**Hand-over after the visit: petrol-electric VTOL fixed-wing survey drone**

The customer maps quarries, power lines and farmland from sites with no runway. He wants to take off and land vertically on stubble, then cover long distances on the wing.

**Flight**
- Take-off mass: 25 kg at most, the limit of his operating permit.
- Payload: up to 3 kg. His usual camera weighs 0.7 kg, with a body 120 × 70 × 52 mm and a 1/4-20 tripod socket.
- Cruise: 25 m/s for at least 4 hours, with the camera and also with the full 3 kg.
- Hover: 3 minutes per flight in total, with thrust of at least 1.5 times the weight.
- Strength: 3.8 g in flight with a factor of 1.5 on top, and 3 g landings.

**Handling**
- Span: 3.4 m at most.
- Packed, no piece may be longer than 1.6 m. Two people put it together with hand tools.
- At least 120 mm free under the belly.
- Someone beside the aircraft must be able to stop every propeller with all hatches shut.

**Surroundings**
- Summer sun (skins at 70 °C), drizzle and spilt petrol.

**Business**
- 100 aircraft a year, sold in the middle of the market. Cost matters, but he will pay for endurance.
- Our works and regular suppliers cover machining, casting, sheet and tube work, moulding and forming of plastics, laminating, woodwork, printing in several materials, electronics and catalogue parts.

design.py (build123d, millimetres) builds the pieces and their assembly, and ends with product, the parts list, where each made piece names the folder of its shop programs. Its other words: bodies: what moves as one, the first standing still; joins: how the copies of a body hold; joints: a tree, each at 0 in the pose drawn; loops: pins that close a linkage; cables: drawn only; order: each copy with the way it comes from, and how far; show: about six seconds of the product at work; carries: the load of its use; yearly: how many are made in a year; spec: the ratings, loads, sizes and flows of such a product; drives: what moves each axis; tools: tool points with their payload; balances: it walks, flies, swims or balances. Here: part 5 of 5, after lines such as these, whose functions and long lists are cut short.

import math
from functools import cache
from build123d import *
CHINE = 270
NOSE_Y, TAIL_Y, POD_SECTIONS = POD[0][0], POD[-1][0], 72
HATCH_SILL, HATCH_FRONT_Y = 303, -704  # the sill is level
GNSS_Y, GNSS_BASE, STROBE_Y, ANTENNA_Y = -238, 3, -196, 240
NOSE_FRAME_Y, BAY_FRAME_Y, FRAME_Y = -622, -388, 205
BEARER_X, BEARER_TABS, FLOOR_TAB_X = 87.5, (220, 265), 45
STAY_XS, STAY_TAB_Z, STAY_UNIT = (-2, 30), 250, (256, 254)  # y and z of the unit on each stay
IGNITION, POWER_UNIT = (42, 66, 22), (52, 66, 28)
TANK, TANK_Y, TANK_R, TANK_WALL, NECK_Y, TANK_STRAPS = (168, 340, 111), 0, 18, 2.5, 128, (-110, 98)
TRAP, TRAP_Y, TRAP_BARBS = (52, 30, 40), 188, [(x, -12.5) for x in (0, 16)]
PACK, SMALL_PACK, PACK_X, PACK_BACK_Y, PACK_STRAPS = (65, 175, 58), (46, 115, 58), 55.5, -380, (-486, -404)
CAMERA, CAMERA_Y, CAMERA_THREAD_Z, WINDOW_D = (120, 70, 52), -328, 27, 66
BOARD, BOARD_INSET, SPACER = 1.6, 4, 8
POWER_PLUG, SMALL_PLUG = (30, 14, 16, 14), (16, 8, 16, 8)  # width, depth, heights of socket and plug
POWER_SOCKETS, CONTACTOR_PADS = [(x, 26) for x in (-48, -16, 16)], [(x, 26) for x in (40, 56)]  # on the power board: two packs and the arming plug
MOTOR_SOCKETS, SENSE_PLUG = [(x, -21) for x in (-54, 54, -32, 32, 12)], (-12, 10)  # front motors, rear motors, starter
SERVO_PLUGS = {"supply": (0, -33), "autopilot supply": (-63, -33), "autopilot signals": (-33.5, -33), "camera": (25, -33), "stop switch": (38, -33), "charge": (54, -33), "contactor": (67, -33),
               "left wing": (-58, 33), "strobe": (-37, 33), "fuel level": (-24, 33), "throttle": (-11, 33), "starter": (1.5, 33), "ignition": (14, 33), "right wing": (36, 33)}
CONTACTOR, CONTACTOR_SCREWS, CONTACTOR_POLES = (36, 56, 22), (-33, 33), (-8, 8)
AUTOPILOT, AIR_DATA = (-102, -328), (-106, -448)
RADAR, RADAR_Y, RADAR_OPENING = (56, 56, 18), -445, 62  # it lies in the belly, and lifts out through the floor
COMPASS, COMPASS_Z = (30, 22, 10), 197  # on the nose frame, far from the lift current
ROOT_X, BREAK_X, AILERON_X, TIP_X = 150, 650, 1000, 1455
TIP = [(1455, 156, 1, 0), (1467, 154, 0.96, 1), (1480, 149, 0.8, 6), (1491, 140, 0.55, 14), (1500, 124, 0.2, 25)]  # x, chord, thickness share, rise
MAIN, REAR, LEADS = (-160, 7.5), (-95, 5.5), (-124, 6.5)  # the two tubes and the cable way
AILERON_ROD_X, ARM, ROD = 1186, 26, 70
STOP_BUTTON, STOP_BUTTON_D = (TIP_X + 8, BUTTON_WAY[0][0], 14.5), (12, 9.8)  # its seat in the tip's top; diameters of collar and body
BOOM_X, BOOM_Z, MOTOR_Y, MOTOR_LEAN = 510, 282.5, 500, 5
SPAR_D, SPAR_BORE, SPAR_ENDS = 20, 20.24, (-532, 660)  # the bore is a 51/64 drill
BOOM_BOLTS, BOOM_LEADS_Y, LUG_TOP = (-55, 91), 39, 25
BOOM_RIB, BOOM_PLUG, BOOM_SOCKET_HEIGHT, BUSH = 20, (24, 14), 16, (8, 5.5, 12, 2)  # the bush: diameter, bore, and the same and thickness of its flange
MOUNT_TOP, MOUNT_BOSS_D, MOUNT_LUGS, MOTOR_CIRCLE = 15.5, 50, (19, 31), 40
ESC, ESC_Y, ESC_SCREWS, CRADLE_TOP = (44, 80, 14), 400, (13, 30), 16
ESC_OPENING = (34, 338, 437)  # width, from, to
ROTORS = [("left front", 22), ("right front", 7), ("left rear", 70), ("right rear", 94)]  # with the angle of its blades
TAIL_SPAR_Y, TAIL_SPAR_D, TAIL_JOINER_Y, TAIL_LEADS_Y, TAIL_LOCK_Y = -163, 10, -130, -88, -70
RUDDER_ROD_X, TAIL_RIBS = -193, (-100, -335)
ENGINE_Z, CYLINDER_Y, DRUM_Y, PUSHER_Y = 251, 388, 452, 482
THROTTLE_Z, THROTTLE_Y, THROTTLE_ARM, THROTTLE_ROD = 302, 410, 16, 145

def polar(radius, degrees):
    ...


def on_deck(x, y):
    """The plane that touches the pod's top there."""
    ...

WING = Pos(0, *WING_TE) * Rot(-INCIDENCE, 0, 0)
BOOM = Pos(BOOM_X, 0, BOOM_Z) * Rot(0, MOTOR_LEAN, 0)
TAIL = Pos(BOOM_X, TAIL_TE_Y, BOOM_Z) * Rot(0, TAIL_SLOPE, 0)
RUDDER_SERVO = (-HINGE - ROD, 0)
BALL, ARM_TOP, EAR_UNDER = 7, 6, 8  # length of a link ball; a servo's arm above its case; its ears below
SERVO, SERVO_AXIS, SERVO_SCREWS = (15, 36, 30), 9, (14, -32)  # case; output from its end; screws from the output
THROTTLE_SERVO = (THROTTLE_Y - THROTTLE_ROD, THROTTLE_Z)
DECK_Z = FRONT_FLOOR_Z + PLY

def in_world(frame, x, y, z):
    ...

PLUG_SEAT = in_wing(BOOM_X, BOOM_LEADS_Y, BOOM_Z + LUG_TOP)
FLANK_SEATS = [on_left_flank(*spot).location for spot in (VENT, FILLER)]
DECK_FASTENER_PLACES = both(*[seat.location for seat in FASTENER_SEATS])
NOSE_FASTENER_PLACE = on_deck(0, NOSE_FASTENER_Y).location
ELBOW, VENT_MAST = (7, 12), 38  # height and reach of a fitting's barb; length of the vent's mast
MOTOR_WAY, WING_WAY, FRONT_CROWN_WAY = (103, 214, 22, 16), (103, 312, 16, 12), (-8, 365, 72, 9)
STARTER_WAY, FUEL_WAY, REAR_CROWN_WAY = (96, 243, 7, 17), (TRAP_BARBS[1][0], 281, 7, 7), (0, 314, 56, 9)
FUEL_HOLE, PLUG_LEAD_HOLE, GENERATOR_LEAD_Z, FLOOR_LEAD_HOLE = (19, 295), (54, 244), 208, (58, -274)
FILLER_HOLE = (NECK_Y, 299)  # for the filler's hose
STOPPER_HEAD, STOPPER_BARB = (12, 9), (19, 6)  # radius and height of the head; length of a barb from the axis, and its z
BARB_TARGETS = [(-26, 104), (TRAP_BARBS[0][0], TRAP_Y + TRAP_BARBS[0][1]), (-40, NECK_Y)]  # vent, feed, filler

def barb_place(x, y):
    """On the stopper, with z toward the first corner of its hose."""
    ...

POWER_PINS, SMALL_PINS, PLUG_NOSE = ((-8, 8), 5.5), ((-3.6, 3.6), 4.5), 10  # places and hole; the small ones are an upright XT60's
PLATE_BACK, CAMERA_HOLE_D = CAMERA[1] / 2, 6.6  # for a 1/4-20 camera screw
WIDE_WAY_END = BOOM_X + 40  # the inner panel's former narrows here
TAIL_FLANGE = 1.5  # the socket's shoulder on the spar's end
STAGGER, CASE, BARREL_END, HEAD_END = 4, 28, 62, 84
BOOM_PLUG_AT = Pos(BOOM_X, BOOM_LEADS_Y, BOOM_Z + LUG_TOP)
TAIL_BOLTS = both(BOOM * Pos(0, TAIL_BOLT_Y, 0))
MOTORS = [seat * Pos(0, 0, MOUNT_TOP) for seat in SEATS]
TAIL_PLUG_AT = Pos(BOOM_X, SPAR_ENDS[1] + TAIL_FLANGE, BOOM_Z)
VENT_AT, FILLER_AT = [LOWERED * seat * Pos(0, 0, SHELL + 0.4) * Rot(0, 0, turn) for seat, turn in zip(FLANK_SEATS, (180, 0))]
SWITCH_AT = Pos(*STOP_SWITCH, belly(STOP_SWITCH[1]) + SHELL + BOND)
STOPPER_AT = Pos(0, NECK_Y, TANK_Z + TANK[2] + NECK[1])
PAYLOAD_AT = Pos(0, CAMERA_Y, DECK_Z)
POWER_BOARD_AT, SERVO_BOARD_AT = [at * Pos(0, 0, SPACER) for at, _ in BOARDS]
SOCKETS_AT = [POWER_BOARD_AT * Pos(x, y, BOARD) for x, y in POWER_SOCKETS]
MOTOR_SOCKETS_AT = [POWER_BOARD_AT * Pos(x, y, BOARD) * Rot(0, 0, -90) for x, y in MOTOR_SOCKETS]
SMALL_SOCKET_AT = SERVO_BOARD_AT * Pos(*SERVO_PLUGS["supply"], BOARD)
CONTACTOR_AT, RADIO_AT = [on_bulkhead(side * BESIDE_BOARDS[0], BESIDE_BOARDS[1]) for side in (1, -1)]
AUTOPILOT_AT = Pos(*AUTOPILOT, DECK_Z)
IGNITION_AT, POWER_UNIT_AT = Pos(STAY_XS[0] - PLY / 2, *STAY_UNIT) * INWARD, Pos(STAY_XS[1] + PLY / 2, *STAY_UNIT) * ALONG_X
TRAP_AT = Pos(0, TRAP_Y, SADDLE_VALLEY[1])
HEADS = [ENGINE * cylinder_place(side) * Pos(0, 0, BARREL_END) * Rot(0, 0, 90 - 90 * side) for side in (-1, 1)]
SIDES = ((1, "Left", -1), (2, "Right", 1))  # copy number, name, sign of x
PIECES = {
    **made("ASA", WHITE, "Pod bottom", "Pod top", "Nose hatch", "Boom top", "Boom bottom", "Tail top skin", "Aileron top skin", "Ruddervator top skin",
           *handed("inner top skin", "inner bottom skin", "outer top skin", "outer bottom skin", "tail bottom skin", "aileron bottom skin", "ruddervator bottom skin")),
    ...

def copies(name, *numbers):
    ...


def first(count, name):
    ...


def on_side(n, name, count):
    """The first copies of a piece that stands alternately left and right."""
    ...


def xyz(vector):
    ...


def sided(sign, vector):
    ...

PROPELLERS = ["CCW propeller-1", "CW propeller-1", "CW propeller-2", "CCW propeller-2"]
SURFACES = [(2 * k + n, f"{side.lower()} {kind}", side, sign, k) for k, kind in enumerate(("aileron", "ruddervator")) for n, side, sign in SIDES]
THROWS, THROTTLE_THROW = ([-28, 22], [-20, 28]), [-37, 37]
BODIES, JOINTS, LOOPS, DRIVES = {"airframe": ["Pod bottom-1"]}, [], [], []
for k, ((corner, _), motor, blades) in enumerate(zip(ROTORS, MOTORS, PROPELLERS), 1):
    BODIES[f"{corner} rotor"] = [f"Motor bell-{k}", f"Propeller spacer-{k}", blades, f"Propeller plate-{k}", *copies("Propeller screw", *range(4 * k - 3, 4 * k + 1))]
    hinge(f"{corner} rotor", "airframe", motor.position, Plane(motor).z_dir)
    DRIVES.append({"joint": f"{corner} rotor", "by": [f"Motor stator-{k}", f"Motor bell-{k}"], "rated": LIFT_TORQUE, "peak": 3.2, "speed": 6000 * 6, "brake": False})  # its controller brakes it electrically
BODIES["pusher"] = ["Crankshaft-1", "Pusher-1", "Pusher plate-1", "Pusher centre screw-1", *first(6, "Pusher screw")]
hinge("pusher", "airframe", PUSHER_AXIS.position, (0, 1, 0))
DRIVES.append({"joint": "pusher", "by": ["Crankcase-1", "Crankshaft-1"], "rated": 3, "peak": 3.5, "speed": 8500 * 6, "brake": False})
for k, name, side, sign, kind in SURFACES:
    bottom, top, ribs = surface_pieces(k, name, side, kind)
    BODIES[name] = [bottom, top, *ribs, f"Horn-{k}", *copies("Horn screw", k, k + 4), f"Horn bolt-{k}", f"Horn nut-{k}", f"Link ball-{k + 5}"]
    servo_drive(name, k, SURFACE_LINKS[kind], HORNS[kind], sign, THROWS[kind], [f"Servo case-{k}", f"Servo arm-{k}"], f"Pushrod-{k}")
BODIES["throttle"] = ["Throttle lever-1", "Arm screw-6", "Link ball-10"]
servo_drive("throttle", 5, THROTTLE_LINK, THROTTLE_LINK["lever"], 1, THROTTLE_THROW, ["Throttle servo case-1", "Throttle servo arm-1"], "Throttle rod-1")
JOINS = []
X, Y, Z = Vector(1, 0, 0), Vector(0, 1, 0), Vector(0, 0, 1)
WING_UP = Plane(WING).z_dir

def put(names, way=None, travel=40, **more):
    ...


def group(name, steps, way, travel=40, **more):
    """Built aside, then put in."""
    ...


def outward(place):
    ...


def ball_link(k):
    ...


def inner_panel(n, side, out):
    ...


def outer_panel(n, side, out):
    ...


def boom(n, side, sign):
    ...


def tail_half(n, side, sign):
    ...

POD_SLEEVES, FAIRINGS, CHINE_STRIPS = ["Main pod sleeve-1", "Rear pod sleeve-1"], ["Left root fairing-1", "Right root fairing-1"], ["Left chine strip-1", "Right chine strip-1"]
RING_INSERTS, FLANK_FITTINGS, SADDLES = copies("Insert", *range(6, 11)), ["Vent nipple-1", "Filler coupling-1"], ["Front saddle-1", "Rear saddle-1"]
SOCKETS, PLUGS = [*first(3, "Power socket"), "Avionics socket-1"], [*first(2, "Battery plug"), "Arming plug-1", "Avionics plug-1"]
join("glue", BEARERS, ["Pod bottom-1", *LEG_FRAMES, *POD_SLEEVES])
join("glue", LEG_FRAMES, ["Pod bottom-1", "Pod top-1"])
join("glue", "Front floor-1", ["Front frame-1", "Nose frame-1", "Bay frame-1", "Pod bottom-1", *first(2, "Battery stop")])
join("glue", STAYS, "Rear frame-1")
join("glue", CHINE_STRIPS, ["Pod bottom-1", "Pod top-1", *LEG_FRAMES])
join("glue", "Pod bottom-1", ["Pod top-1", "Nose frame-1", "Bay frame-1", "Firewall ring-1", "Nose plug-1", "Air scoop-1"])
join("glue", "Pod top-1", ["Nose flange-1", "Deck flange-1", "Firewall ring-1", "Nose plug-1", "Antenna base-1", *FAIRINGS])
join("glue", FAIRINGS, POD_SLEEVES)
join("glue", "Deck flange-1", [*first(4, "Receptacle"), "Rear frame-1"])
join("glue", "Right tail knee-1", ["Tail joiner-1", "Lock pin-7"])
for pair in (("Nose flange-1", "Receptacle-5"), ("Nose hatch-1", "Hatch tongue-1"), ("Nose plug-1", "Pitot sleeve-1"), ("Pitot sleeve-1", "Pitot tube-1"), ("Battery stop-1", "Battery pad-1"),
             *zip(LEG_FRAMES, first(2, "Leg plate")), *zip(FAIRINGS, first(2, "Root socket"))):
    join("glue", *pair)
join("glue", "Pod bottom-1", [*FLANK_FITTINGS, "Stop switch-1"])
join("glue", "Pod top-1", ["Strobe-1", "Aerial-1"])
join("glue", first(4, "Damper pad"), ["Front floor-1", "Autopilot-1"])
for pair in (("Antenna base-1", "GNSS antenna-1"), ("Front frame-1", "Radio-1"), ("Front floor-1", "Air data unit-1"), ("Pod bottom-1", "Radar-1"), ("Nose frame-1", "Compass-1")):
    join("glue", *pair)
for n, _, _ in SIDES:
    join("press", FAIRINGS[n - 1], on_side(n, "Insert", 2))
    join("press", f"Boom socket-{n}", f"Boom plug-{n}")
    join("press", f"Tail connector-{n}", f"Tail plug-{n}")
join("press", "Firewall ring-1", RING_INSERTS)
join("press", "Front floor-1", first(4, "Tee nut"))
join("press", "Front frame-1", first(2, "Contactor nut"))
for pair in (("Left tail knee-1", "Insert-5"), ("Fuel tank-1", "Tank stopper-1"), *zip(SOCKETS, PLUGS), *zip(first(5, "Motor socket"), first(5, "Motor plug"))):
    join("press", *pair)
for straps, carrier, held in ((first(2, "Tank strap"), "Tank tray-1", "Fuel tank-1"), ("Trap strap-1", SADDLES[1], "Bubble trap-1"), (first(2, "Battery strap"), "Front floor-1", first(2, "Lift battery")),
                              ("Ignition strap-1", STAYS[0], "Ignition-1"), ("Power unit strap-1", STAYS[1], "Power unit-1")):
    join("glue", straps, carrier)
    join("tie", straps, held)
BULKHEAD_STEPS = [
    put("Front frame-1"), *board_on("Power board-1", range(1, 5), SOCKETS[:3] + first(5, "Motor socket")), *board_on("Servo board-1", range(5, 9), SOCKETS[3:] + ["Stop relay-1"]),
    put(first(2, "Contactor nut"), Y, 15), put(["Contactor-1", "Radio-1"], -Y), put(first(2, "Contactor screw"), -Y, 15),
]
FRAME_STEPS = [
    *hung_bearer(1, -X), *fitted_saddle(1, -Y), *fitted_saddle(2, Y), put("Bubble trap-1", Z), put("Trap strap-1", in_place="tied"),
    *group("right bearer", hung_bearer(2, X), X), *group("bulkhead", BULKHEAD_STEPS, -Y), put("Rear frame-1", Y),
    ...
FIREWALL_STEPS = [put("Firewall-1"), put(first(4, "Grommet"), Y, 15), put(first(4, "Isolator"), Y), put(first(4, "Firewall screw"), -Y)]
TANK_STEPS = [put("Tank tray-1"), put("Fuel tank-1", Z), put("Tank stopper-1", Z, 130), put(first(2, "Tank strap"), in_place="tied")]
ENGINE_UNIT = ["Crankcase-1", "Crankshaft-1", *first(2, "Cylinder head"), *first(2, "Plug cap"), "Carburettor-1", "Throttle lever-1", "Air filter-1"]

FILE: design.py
DECK_UPS = [outward(place) for place in [*DECK_FASTENER_PLACES, NOSE_FASTENER_PLACE]]
TOP_STEPS = [
    put("Pod top-1"), put(["Nose flange-1", "Deck flange-1"], -Z, 160), *[put(f"Receptacle-{k}", -up, 15) for k, up in enumerate(DECK_UPS, 1)],
    *[put(name, outward(on_deck(0, y).location), 15) for name, y in (("Antenna base-1", GNSS_Y), ("GNSS antenna-1", GNSS_Y), ("Strobe-1", STROBE_Y), ("Aerial-1", ANTENNA_Y))],
]
ORDER = [
    put("Pod bottom-1"), put(["Nose plug-1", "Stop switch-1"], Z, 130), *[put(name, outward(seat), 45) for name, seat in zip(FLANK_FITTINGS, FLANK_SEATS)], put("Air scoop-1", -Z, 45),
    {"group": "ring", "steps": [put("Firewall ring-1"), put(RING_INSERTS, Y, 10)]},
    {"group": "frame", "steps": FRAME_STEPS}, put(["@frame", "@ring"], Z, 140),
    *group("tank", TANK_STEPS, -Z, 160), put(first(4, "Tray washer"), -Z, 15), put(first(4, "Tray screw"), -Z, 20), put(["Front legs-1", "Rear legs-1"], -Z), put(first(8, "Leg screw"), -Z, 20),
    *group("top shell", TOP_STEPS, Z, 120), put("Pitot sleeve-1", -Y, 20), put("Pitot tube-1", -Y, 40),
    *group("firewall", FIREWALL_STEPS, Y, 100), put(first(5, "Ring washer"), Y, 10), put(first(5, "Ring screw"), Y, 15),
    put("Rod nut-10", Y, 15),
    *group("engine", [put(ENGINE_UNIT), put("Engine mount-1", -Y), put(first(4, "Engine screw"), -Y, 20)], Y, 120),
    put(first(4, "Mount screw"), Y, 15), put(ball_link(10), Y, 15), put("Arm screw-6", -X, 15), put(first(2, "Muffler"), -Z), put(first(4, "Muffler screw"), -Z, 50),
    *[step for n, side, sign in SIDES for step in group(f"{side} fairing", [put(FAIRINGS[n - 1]), put(on_side(n, "Insert", 2), WING_UP, 20), put(f"Root socket-{n}", X * sign, 20)], X * sign, 70)],
    put(POD_SLEEVES, X, 310), put(["Main joiner-1", "Rear joiner-1"], X, 810),
]
for n, side, sign in SIDES:
    ORDER += [*group(f"{side} inner panel", inner_panel(n, side, X * sign), X * sign, 520), put([f"Long thumb screw-{n}", f"Thumb screw-{n}"], WING_UP, 30),
              put(f"Boom plug-{n}", -Z, 20), *group(f"{side} boom", boom(n, side, sign), -Z, 70), put([f"Front boom bolt-{n}", f"Rear boom bolt-{n}"], Z, 50),
              *group(f"{side} outer panel", outer_panel(n, side, X * sign), X * sign, 200), put(f"Lock screw-{n}", -WING_UP, 20)]
TAIL_STEPS = [{"group": "right tail", "steps": [*tail_half(*SIDES[1]), put(["Tail joiner-1", "Lock pin-7"], -X, 70)]}, put("@right tail"),
              *group("left tail", [*tail_half(*SIDES[0]), put("Insert-5", -Z, 15)], -X, 70), put("Thumb screw-3", -Z, 20)]
HATCH_WAY = Vector(0, *polar(16, 44))
ORDER += [
    put(first(2, "Tail plug"), Y, 20), *group("tail", TAIL_STEPS, Y, 110), put(first(2, "Clamp screw"), Z, 20),
    *[put(f"Tail {name}-{n}", outward(place) * way, 35) for n, place in enumerate(TAIL_BOLTS, 1) for name, way in (("bolt", 1), ("nut", -1))],
    *group("payload", [put("Payload plate-1"), put("Camera-1", Z, 40), put("Camera screw-1", Y, 15)], None, path=[[0, 0, 60], [0, -30, 0], [0, 0, 200]]), put(first(4, "Payload screw"), Z, 20),
    put("Radar-1", Z, 270), *[put(name, Z, 240) for name in ("Lift battery-1", "Lift battery-2", "Avionics battery-1")], put(first(2, "Battery strap"), in_place="tied"),
    put(PLUGS, path=[[0, -80, 0], [0, 0, 160]]),
    put("Deck hatch-1", Z), *group("nose hatch", [put("Nose hatch-1"), put("Hatch tongue-1", -Z, 60)], None,
                                    turn={"at": xyz(on_deck(0, HATCH_FRONT_Y).origin), "axis": [1, 0, 0], "angle": 2}, path=[xyz(HATCH_WAY), [0, 0, 120]]),
    *[put(name, up, 15) for name, up in zip([*first(4, "Hatch fastener"), "Nose fastener-1"], DECK_UPS)],
    put("Pusher-1", Y, 20), put("Pusher plate-1", Y, 10), put([*first(6, "Pusher screw"), "Pusher centre screw-1"], Y, 30),
]
for k, (motor, blades) in enumerate(zip(MOTORS, PROPELLERS), 1):
    ORDER += [put(names, outward(motor), 25) for names in (f"Propeller spacer-{k}", blades, f"Propeller plate-{k}", copies("Propeller screw", *range(4 * k - 3, 4 * k + 1)))]


# Cables and hoses
# Servo leads have a plug and a spare loop under their covers, boom and tail plugs have 100 of slack, phase and controller leads have bullet plugs, and hoses have clips; none are drawn
RED, BLACK, GREY, BRAID, HOSE = "red rubber", "black rubber", "grey rubber", "stainless steel", "#d8c24a rubber"
SERVO_LEAD = (BLACK, RED, "white rubber")


def cable(d, finish, *corners, sign=1):
    """Straight from corner to corner, with a bend of a little over three diameters' radius at each."""
    points = [Vector(sided(sign, corner)) for corner in corners]
    ways = [(b - a).normalized() for a, b in zip(points, points[1:])]
    through = [(points[0], ways[0])]
    for corner, a, b in zip(points[1:], ways, ways[1:]):
        back = max(3.2 * d * math.tan(math.radians(a.get_angle(b) / 2)), 2)
        through += [(corner - a * back, a), (corner + b * back, b)]
    return {"d": d, "finish": finish, "through": [["airframe", xyz(point), xyz(way)] for point, way in [*through, (points[-1], ways[-1])]]}


def cores(colours, *corners):
    """Thin wires side by side along one way."""
    points, runs = [Vector(corner) for corner in corners], []
    for k, colour in enumerate(colours):
        shift = Vector(1, 1, 1) * 0.8 * (k - (len(colours) - 1) / 2)
        square = lambda a, b: a + shift - (b - a).normalized() * shift.dot((b - a).normalized())
        runs.append((1.1, colour, square(*points[:2]), *[point + shift for point in points[1:-1]], square(*points[:-3:-1])))
    return runs


def in_leads(x, y=0, z=0):
    return in_world(WING, x, LEADS[0] + y, LEADS[1] + z)


def into_boom(end, x, y, level, height):
    """From the boom plug, down beside the spar and along the boom to a motor controller."""
    start = BOOM_PLUG_AT.position + Vector(math.copysign(BOOM_PLUG[1] / 2, x), end * y, -9)
    return [start, *[in_world(BOOM, *spot) for spot in (
        (x, start.Y + end * 18, level), (x, end * (ESC_OPENING[1] + 1), level), (0.8 * x, end * (ESC_OPENING[1] + 10), height), (0.8 * x, end * (ESC_Y - ESC[1] / 2), height))]]


def to_boom_socket(y, z):
    return [in_leads(ROOT_X + 12, y, z), in_leads(BOOM_X - BOOM_PLUG[1] / 2, y + PLUG_SEAT.Y - LEADS[0], z)]


def small_pole(place, pole):
    """The back of an XT60 plug."""
    return in_world(place, SMALL_PINS[0][pole > 0], 0, sum(SMALL_PLUG[2:]))


def from_ahead(point, y):
    return [(point.X, y, point.Z), point]


def from_above(point, z):
    return [(point.X, point.Y, z), point]


def servo_plug(name):
    return in_world(SERVO_BOARD_AT, *SERVO_PLUGS[name], BOARD + 7)


def side_cables(sign):
    runs, beside_spar = [], 15.5
    for end, pole in [(-1, -1), (-1, 1), (1, -1), (1, 1)]:
        colour, y, z = RED if pole < 0 else BLACK, end * 4.5, pole * 2.3
        start, x, plug = in_leads(ROOT_X - 12, y, z), MOTOR_WAY[0] + 1 - z, small_pole(MOTOR_SOCKETS_AT[2 + end], -pole)
        level, ahead = MOTOR_WAY[1] - 3.6 * end, plug.Y - 17 - 2.5 * end
        runs += [(4, colour, start, (x, start.Y, start.Z), (x, start.Y, 236 - y), (x, -150, level), (x, ahead, level), *from_ahead(plug, ahead)),
                 (4, colour, *to_boom_socket(y, z)), (4, colour, *into_boom(end, pole * beside_spar, 6, 0, CRADLE_TOP + 5))]
    for end in (-1, 1):
        runs += [(2, GREY, *to_boom_socket(end * 9, 0)), (2, GREY, *into_boom(end, -beside_spar, 10, 4, CRADLE_TOP + 10))]
        runs += [(3, BLACK, *[in_world(BOOM, x, end * y, MOUNT_TOP + 2.5) for y in (ESC_Y + ESC[1] / 2, MOTOR_Y - 40.5)]) for x in (-4, 0, 4)]
    plug, socket = servo_plug("right wing" if sign > 0 else "left wing"), in_leads(ROOT_X - 12)
    plug, (x, z), servo_foot = Vector(abs(plug.X), plug.Y, plug.Z), WING_WAY[:2], BALL / 2 + ARM_TOP + SERVO[2]
    runs += [
        (4, GREY, *from_ahead(plug, -240)[::-1], (x, -240, z), (x, -180, z), (110, -60, 286), (110, socket.Y, 286), (110, socket.Y, socket.Z), socket),
        *cores(SERVO_LEAD, in_leads(ROOT_X + 12, 11.5, 0), in_leads(BOOM_X - 15, 12, 0), in_leads(BOOM_X + 12, 12, 0), in_leads(WIDE_WAY_END - 4), in_leads(BREAK_X - 12)),
        *cores(SERVO_LEAD, in_leads(BREAK_X + 12), in_leads(AILERON_ROD_X - servo_foot)),
        # The stop button's lead passes over the aileron servo
        *cores(SERVO_LEAD[::2], in_leads(ROOT_X + 12, 11.2, 3), in_leads(BOOM_X + 12, 11.2, 3), in_leads(WIDE_WAY_END - 4, -3), in_leads(BREAK_X - 12, -3)),
        *cores(SERVO_LEAD[::2], in_leads(BREAK_X + 12, -3), in_leads(AILERON_ROD_X - servo_foot - 14, -3), in_leads(AILERON_ROD_X - servo_foot - 3, -3, 10), in_leads(AILERON_ROD_X, -3, 10),
               in_leads(AILERON_ROD_X + 12, -3), in_leads(STOP_BUTTON[0] - STOP_BUTTON_D[1] / 2, -3)),
        *cores(SERVO_LEAD, *to_boom_socket(0, 0)),
        *cores(SERVO_LEAD, BOOM_PLUG_AT.position + Vector(BOOM_PLUG[1] / 2, 0, -9), *[in_world(BOOM, *spot) for spot in (
            (16, BOOM_LEADS_Y, 12), (16, BOOM_LEADS_Y, 0), (3, BOOM_LEADS_Y, 0), (4, BOOM_LEADS_Y + 20, 4), (4, SPAR_ENDS[1] + TAIL_FLANGE - 12, 4))]),
        *cores(SERVO_LEAD, TAIL_PLUG_AT.position + Vector(0, 12, 0), *[in_world(TAIL, x, y, 0) for x, y in (
            (0, TAIL_LEADS_Y), (RUDDER_ROD_X - servo_foot + 5, TAIL_LEADS_Y), (RUDDER_ROD_X - servo_foot + 5, RUDDER_SERVO[0] + SERVO_AXIS))]),
    ]
    cap, (x, z), lead = in_world(HEADS[sign > 0], -14, 0, HEAD_END - BARREL_END + 12), PLUG_LEAD_HOLE, 257 - 4 * sign
    runs.append((4, BRAID, (-14 * sign, lead, STAY_UNIT[1] - IGNITION[0] / 2), (-14 * sign, lead, 214), (x, lead, 214), (x, 284, 214), (x + 0.8, 305, z), (x + 0.8, 336, z), (sign * cap.X, 352, 285),
                 (sign * cap.X, cap.Y, 285), (sign * cap.X, cap.Y, cap.Z)))
    return [cable(*run, sign=sign) for run in runs]


def pilot_socket(column, row):
    """Columns -1 to 1; rows 0 and 1 in front of its cube, 2 and 3 behind."""
    return in_world(AUTOPILOT_AT, 13 * column, (-36.5, -27.5, 27.5, 36.5)[row], 16)


def over_tank(name, x):
    """From a plug on the servo board through the top of the bulkhead and over both sleeves."""
    plug, z = servo_plug(name), FRONT_CROWN_WAY[1]
    return [*from_ahead(plug, -232)[::-1], (plug.X, -232, z), (plug.X, -190, z), (x, -40, 342), (x, 20, 340), (x, 110, 328)]


def supply_cables():
    runs, lead_y, top = [], PACK_BACK_Y - 7, DECK_Z + PACK[2]
    for socket, side in zip(SOCKETS_AT, (-1, 1)):
        for step, colour in zip(POWER_PINS[0], (BLACK, RED)):
            runs.append((6, colour, *from_above(Vector(side * PACK_X + step, lead_y, top), 274)[::-1], *from_ahead(in_world(socket, step, 0, sum(POWER_PLUG[2:])), -286)))
    for pad, pole, ahead in zip(CONTACTOR_PADS, CONTACTOR_POLES[::-1], (-257, -250)):
        runs.append((6, RED, *from_ahead(in_world(POWER_BOARD_AT, *pad, BOARD), ahead)[::-1], *from_ahead(in_world(CONTACTOR_AT, pole + 1, 0, CONTACTOR[2]), ahead)))
    unit, (x, z) = in_world(POWER_UNIT_AT, 0, 0, POWER_UNIT[2]), STARTER_WAY[:2]
    to_unit = lambda step: [(x, 60, z + step), (x, 213, z + step), (unit.X + 16, 232, z + step - 6), (unit.X, 232, z + step - 6)]
    for pole, colour in ((-1, BLACK), (1, RED)):
        pack, plug = small_pole(SMALL_SOCKET_AT, pole), small_pole(MOTOR_SOCKETS_AT[4], pole)
        runs += [(3, colour, *from_above(Vector(pack.X, lead_y, top), pack.Z)[::-1], pack),
                 (4, colour, *from_ahead(plug, -265)[::-1], (x + 1, -265, plug.Z), (x + 1, -150, plug.Z), *to_unit(-2.5 - 2.5 * pole))]
    runs.append((4, BLACK, *from_ahead(servo_plug("charge"), -238)[::-1], (x + 2, -238, WING_WAY[1]), (x + 2, -180, WING_WAY[1]), *to_unit(5)))
    back = STAY_UNIT[0] + POWER_UNIT[1] / 2
    for k, angle in enumerate((90, 210, 330)):
        dx, dz = polar(1.8, angle)
        start = (38 + 6 * k, 268, STAY_UNIT[1] - POWER_UNIT[0] / 2)
        runs.append((3, BLACK, start, (start[0], start[1], GENERATOR_LEAD_Z + 10), (dx + 8, back + 3, GENERATOR_LEAD_Z + dz), (dx, back + 14, GENERATOR_LEAD_Z + dz), (dx, DRUM_Y - 12, GENERATOR_LEAD_Z + dz),
                     (2 * dx, DRUM_Y - 12 + dz, ENGINE_Z - 20)))
    return runs


def signal_cables():
    gnss, strobe, aerial = [in_world(on_deck(0, y).location, 0, 0, z) for y, z in ((GNSS_Y, GNSS_BASE), (STROBE_Y, -7), (ANTENNA_Y, -7))]
    sense, sensor = in_world(POWER_BOARD_AT, *SENSE_PLUG, BOARD + 7), Vector(*AIR_DATA, DECK_Z + 7)
    radio, switch, (hole_x, hole_y) = in_world(RADIO_AT, 0, 0, 14), in_world(SWITCH_AT, 0, 6, 11), FLOOR_LEAD_HOLE
    pilot = lambda column, row, z: from_above(pilot_socket(column, row), z)[::-1]
    under_floor = lambda side, step: [(side * 45 + step, BAY_FRAME_Y - 12, 174), (side * 45 + step, -300, 174), (side * hole_x + step, hole_y, 176)]
    rear_way = lambda x: [(x, 192, REAR_CROWN_WAY[1]), (x, 212, REAR_CROWN_WAY[1])]
    crown, (x, z) = FRONT_CROWN_WAY[1], PLUG_LEAD_HOLE
    return [
        (2.5, GREY, *pilot(1, 3, sense.Z), *from_ahead(sense, -270)),
        (2.5, GREY, sensor + Vector(0, 22, 0), sensor + Vector(0, 36, 0), (sensor.X, sensor.Y + 36, 232), *pilot(-1, 0, 232)[::-1]),
        (2.5, GREY, (0, NOSE_FRAME_Y - 7, COMPASS_Z + COMPASS[1] / 2), (0, NOSE_FRAME_Y - 7, 222), (-60, -590, 222), (-95, -560, 222), (-95, -384, 240), *pilot(1, 0, 240)[::-1]),
        (2.5, GREY, (-RADAR[0] / 2, RADAR_Y + 10, 165), (-45, RADAR_Y + 10, 166), *under_floor(-1, 0), (-hole_x, hole_y, 244), *pilot(1, 2, 244)[::-1]),
        (2.5, GREY, gnss, gnss - outward(on_deck(0, GNSS_Y).location) * 20, (-70, -262, 345), *pilot(-1, 2, 305)[::-1]),
        (2.5, GREY, *pilot(0, 3, 275), *from_ahead(servo_plug("autopilot supply"), -250)),
        (3, GREY, *pilot(0, 2, 288), *from_ahead(servo_plug("autopilot signals"), -256)),
        (2, GREY, *pilot(-1, 3, 246), *from_ahead(radio + Vector(-9, 0, -15), -250)),
        (2, BLACK, *from_ahead(radio + Vector(9, 0, 22), -232)[::-1], (-96, -232, 310), (-50, -232, crown), (-40, -222, crown), (-40, -190, crown), (-44, -40, 342), (-44, 20, 340), (-44, 110, 326), (0, 165, 326), *rear_way(15),
         (12, 224, 312), aerial - outward(on_deck(0, ANTENNA_Y).location) * 9, aerial),
        (3, GREY, (44, CAMERA_Y + PLATE_BACK, 232), (44, -280, 232), *from_ahead(servo_plug("camera"), -280)),
        (2, GREY, *from_ahead(servo_plug("strobe"), -232)[::-1], (servo_plug("strobe").X, -232, crown), (servo_plug("strobe").X, -196, crown), (-12, STROBE_Y, 356), strobe - outward(on_deck(0, STROBE_Y).location) * 12, strobe),
        (2, GREY, *over_tank("fuel level", -24)[:-1], *from_above(STOPPER_AT.position + Vector(0, -6, STOPPER_HEAD[1]), 331)),
        *cores(SERVO_LEAD, *over_tank("throttle", 24), (20, 160, 326), *rear_way(8), (8, 222, 302), (8, THROTTLE_SERVO[0] + SERVO_AXIS - SERVO[1], 302)),
        (2, GREY, *over_tank("starter", 32), (30, 160, 324), *rear_way(23), (44, 222, 300), *from_above(Vector(44, 236, STAY_UNIT[1] + POWER_UNIT[0] / 2), 296)),
        *cores(SERVO_LEAD, *over_tank("ignition", -34), (-26, 160, 325), *rear_way(-14), (-14, 217, 305), (-14, 217, 269), (-14, STAY_UNIT[0] - IGNITION[1] / 2, 269)),
        (2.5, GREY, switch + Vector(-2, 0, 0), *under_floor(1, -2), (hole_x - 2, hole_y, 283), *from_ahead(servo_plug("stop switch"), -262)),
        (2, GREY, *from_ahead(servo_plug("contactor"), -268)[::-1], *from_ahead(in_world(CONTACTOR_AT, 0, -20, CONTACTOR[2]), -268)),
        (2, GREY, (-14, STAY_UNIT[0] + IGNITION[1] / 2, 238), (-14, 297, 238), (2.3 - x, 303, z), (2.3 - x, 334, z), (-12, 372, 216), (-8, DRUM_Y - 22, 216), (-4, DRUM_Y - 22, ENGINE_Z - 22)),
        (2, GREY, (46, STAY_UNIT[0] + POWER_UNIT[1] / 2, z), (46, 298, z), (x - 2.3, 308, z), (x - 2.3, 342, z), (73, 356, z), (73, CYLINDER_Y + STAGGER - 24, z)),
    ]


def hoses():
    barbs = [in_world(STOPPER_AT * barb_place(*target), 0, 0, STOPPER_BARB[0]) for target in BARB_TARGETS]
    inlet, outlet = [in_world(TRAP_AT, x, y, TRAP[2] + 6) for x, y in TRAP_BARBS]
    (x, z), sensor = FUEL_HOLE, Vector(*AIR_DATA, DECK_Z + 7)
    (vent, past_vent), (filler, past_filler) = [[in_world(at, ELBOW[1] + run, 0, ELBOW[0]) for run in (0, 18)] for at in (VENT_AT, FILLER_AT)]
    front, level = past_vent.Y, barbs[0].Z
    return [
        (5, HOSE, barbs[0], (*BARB_TARGETS[0], level), (-56, 70, 331), (-56, 8, 342), (-60, front, 348), (-96, front, 335), (-119, front, 300), (-115, front, 214), past_vent, vent),
        (5, HOSE, barbs[1], *from_above(inlet, level)),
        (5, HOSE, barbs[2], (*BARB_TARGETS[2], level), (-BEARER_X - 18, NECK_Y, FILLER_HOLE[1] - 4), (-106, NECK_Y, 240), past_filler, filler),
        (5, HOSE, *from_above(outlet, FUEL_WAY[1])[::-1], (FUEL_WAY[0], 278, FUEL_WAY[1]), (x, 302, z), (x, 352, z), (5, 372, z), (5, THROTTLE_Y - 29, z)),
        (4, "clear", (0, NOSE_Y + 24, CHINE), (0, -720, CHINE), (-64, -630, 255), (-100, -575, 235), (sensor.X, -510, sensor.Z), sensor - Vector(0, 22, 0)),
    ]


def spun(turns):
    return {f"{corner} rotor": (360 if blades.startswith("CCW") else -360) * turns for (corner, _), blades in zip(ROTORS, PROPELLERS)}


def controls(roll, pitch, yaw=0):
    """Servo angles for these shares of the stick's travel."""
    shares = (roll, -roll, pitch + yaw, pitch - yaw)
    return {f"{name} servo": abs(share) * THROWS[kind][share > 0] for (_, name, _, _, kind), share in zip(SURFACES, shares)}


product = {
    "name": "Petrol-electric VTOL fixed-wing survey drone",
    "yearly": 100,
    "pieces": PIECES,
    "bodies": BODIES,
    "joins": JOINS,
    "joints": JOINTS,
    "loops": LOOPS,
    "drives": DRIVES,
    "tools": [{"on": "Payload plate-1", "at": xyz(PAYLOAD_AT.position), "payload_kg": 3}],
    "balances": True,
    "carries": [{"on": ["Payload plate-1"], "newtons": 30}, {"on": ["Fuel tank-1"], "newtons": 40}],
    # Rails
    #   44.4 V, 90 A in the hover and 215 A for seconds: the two lift batteries in series, by 8 AWG leads and a plug each to the power board,
    #     through the fused arming plug, the contactor and the shunts to five plugs: four lift drives and the starter (35 A)
    #   22.2 V, 9 A: avionics battery, by its plug and a fuse on the servo board; the power unit charges it by a lead to the same board
    #   8 V, 3 A in cruise, 5 A with all surfaces at work and 10 A for a moment: two 5 A converters, of which one is enough to fly home on; a resettable fuse each for five servos, camera, strobe and level probe,
    #     a resistor that holds the probe's lead, in the tank's bay, to 80 mA, and one ahead of each of the stop relay's 5 V coils
    #   8 V, 1 A: a converter and a filter for the ignition alone
    #   5 V, 3 A: two converters that back each other up and feed the autopilot alone; its current-limited ports feed radio and sensors
    # Stop: the switch under the nose is reached with the hatch on. One pole drops the contactor, and so all lift drives and the starter; the other breaks the ignition's supply
    #   The button on each wing tip, by break plug and root plug, trips a latching relay on the servo board, in series with both poles. The nose switch, turned off and on, resets it
    # Motors
    #   lift motors: three phase leads from the controller beside each, which also senses and brakes it; a 12 AWG pair from the power board and a signal lead
    #     from the servo board reach each controller through the root plug and the boom plug
    #   aileron servos: servo board, root plug, break plug. Ruddervator servos: servo board, root plug, boom plug, boom spar, tail plug. Throttle servo: servo board
    #   engine: two screened plug leads and the Hall sensor's lead from the ignition, whose supply also runs through a switch on the servo board that opens
    #     unless the autopilot holds it. Starter-generator, 6 N m at 100 A: three 14 AWG leads from the power unit, which takes its orders through the servo board
    # Sensors
    #   airspeed (by a hose from the pitot tube), radar, GNSS, compass, current and voltage of the lift rail, radio: each by one lead to the autopilot
    #   by the servo board and its signal lead to the autopilot: fuel level, camera trigger, the avionics battery's voltage, engine speed from the ignition, and the power unit's
    #     report of its state, charging current and head temperature (a lead from the right cylinder head). Aerial: coaxial lead to the radio
    # Fuel: pumped in and out through the coupling in the left flank; pick-up, stopper, bubble trap, carburettor. The vent shuts against liquid, runs high over the tank's front end,
    #   which is the high end when the stopper is under fuel, and ends on a mast outboard of the engine. Both rear bays have a drain
    "cables": [*side_cables(-1), *side_cables(1), *[cable(*run) for run in supply_cables() + signal_cables() + hoses()]],
    "order": ORDER,  # with its hoses and lead pulled off through the deck hatch, the fuel tank comes out downward on its tray
    "show": [
        {"move": {**spun(3), "pusher": 360, "throttle servo": -25}, "seconds": 1.5, "steady": True},
        {"move": {**spun(6), "pusher": 1080, "throttle servo": 35, **controls(0, 1)}, "seconds": 1.5, "steady": True},
        {"move": {**spun(7), "pusher": 2160, **controls(1, 0, 1)}, "seconds": 1, "steady": True},
        {"move": {"pusher": 3240, **controls(-1, 0, -1)}, "seconds": 1.2, "steady": True},
        {"move": {"pusher": 3960, "throttle servo": 0, **controls(0, 0)}, "seconds": 0.8, "steady": True},
    ],
    "spec": {
        "grams": 18700,
        "size": [2 * TIP[-1][0], None, None],
        "volts": 44.4,
        "hot": {name: degrees for piece, degrees in (("Muffler", 300), ("Cylinder head", 180)) for name in first(2, piece)},
        "loads": [*[{"on": name, "newtons": 110, "way": [0, 0, 1]} for name in first(4, "Motor stator")], {"on": "Crankcase-1", "newtons": 90, "way": [0, -1, 0]}],
        "mates": [["Camera-1", "1/4-20"]],
    },
}
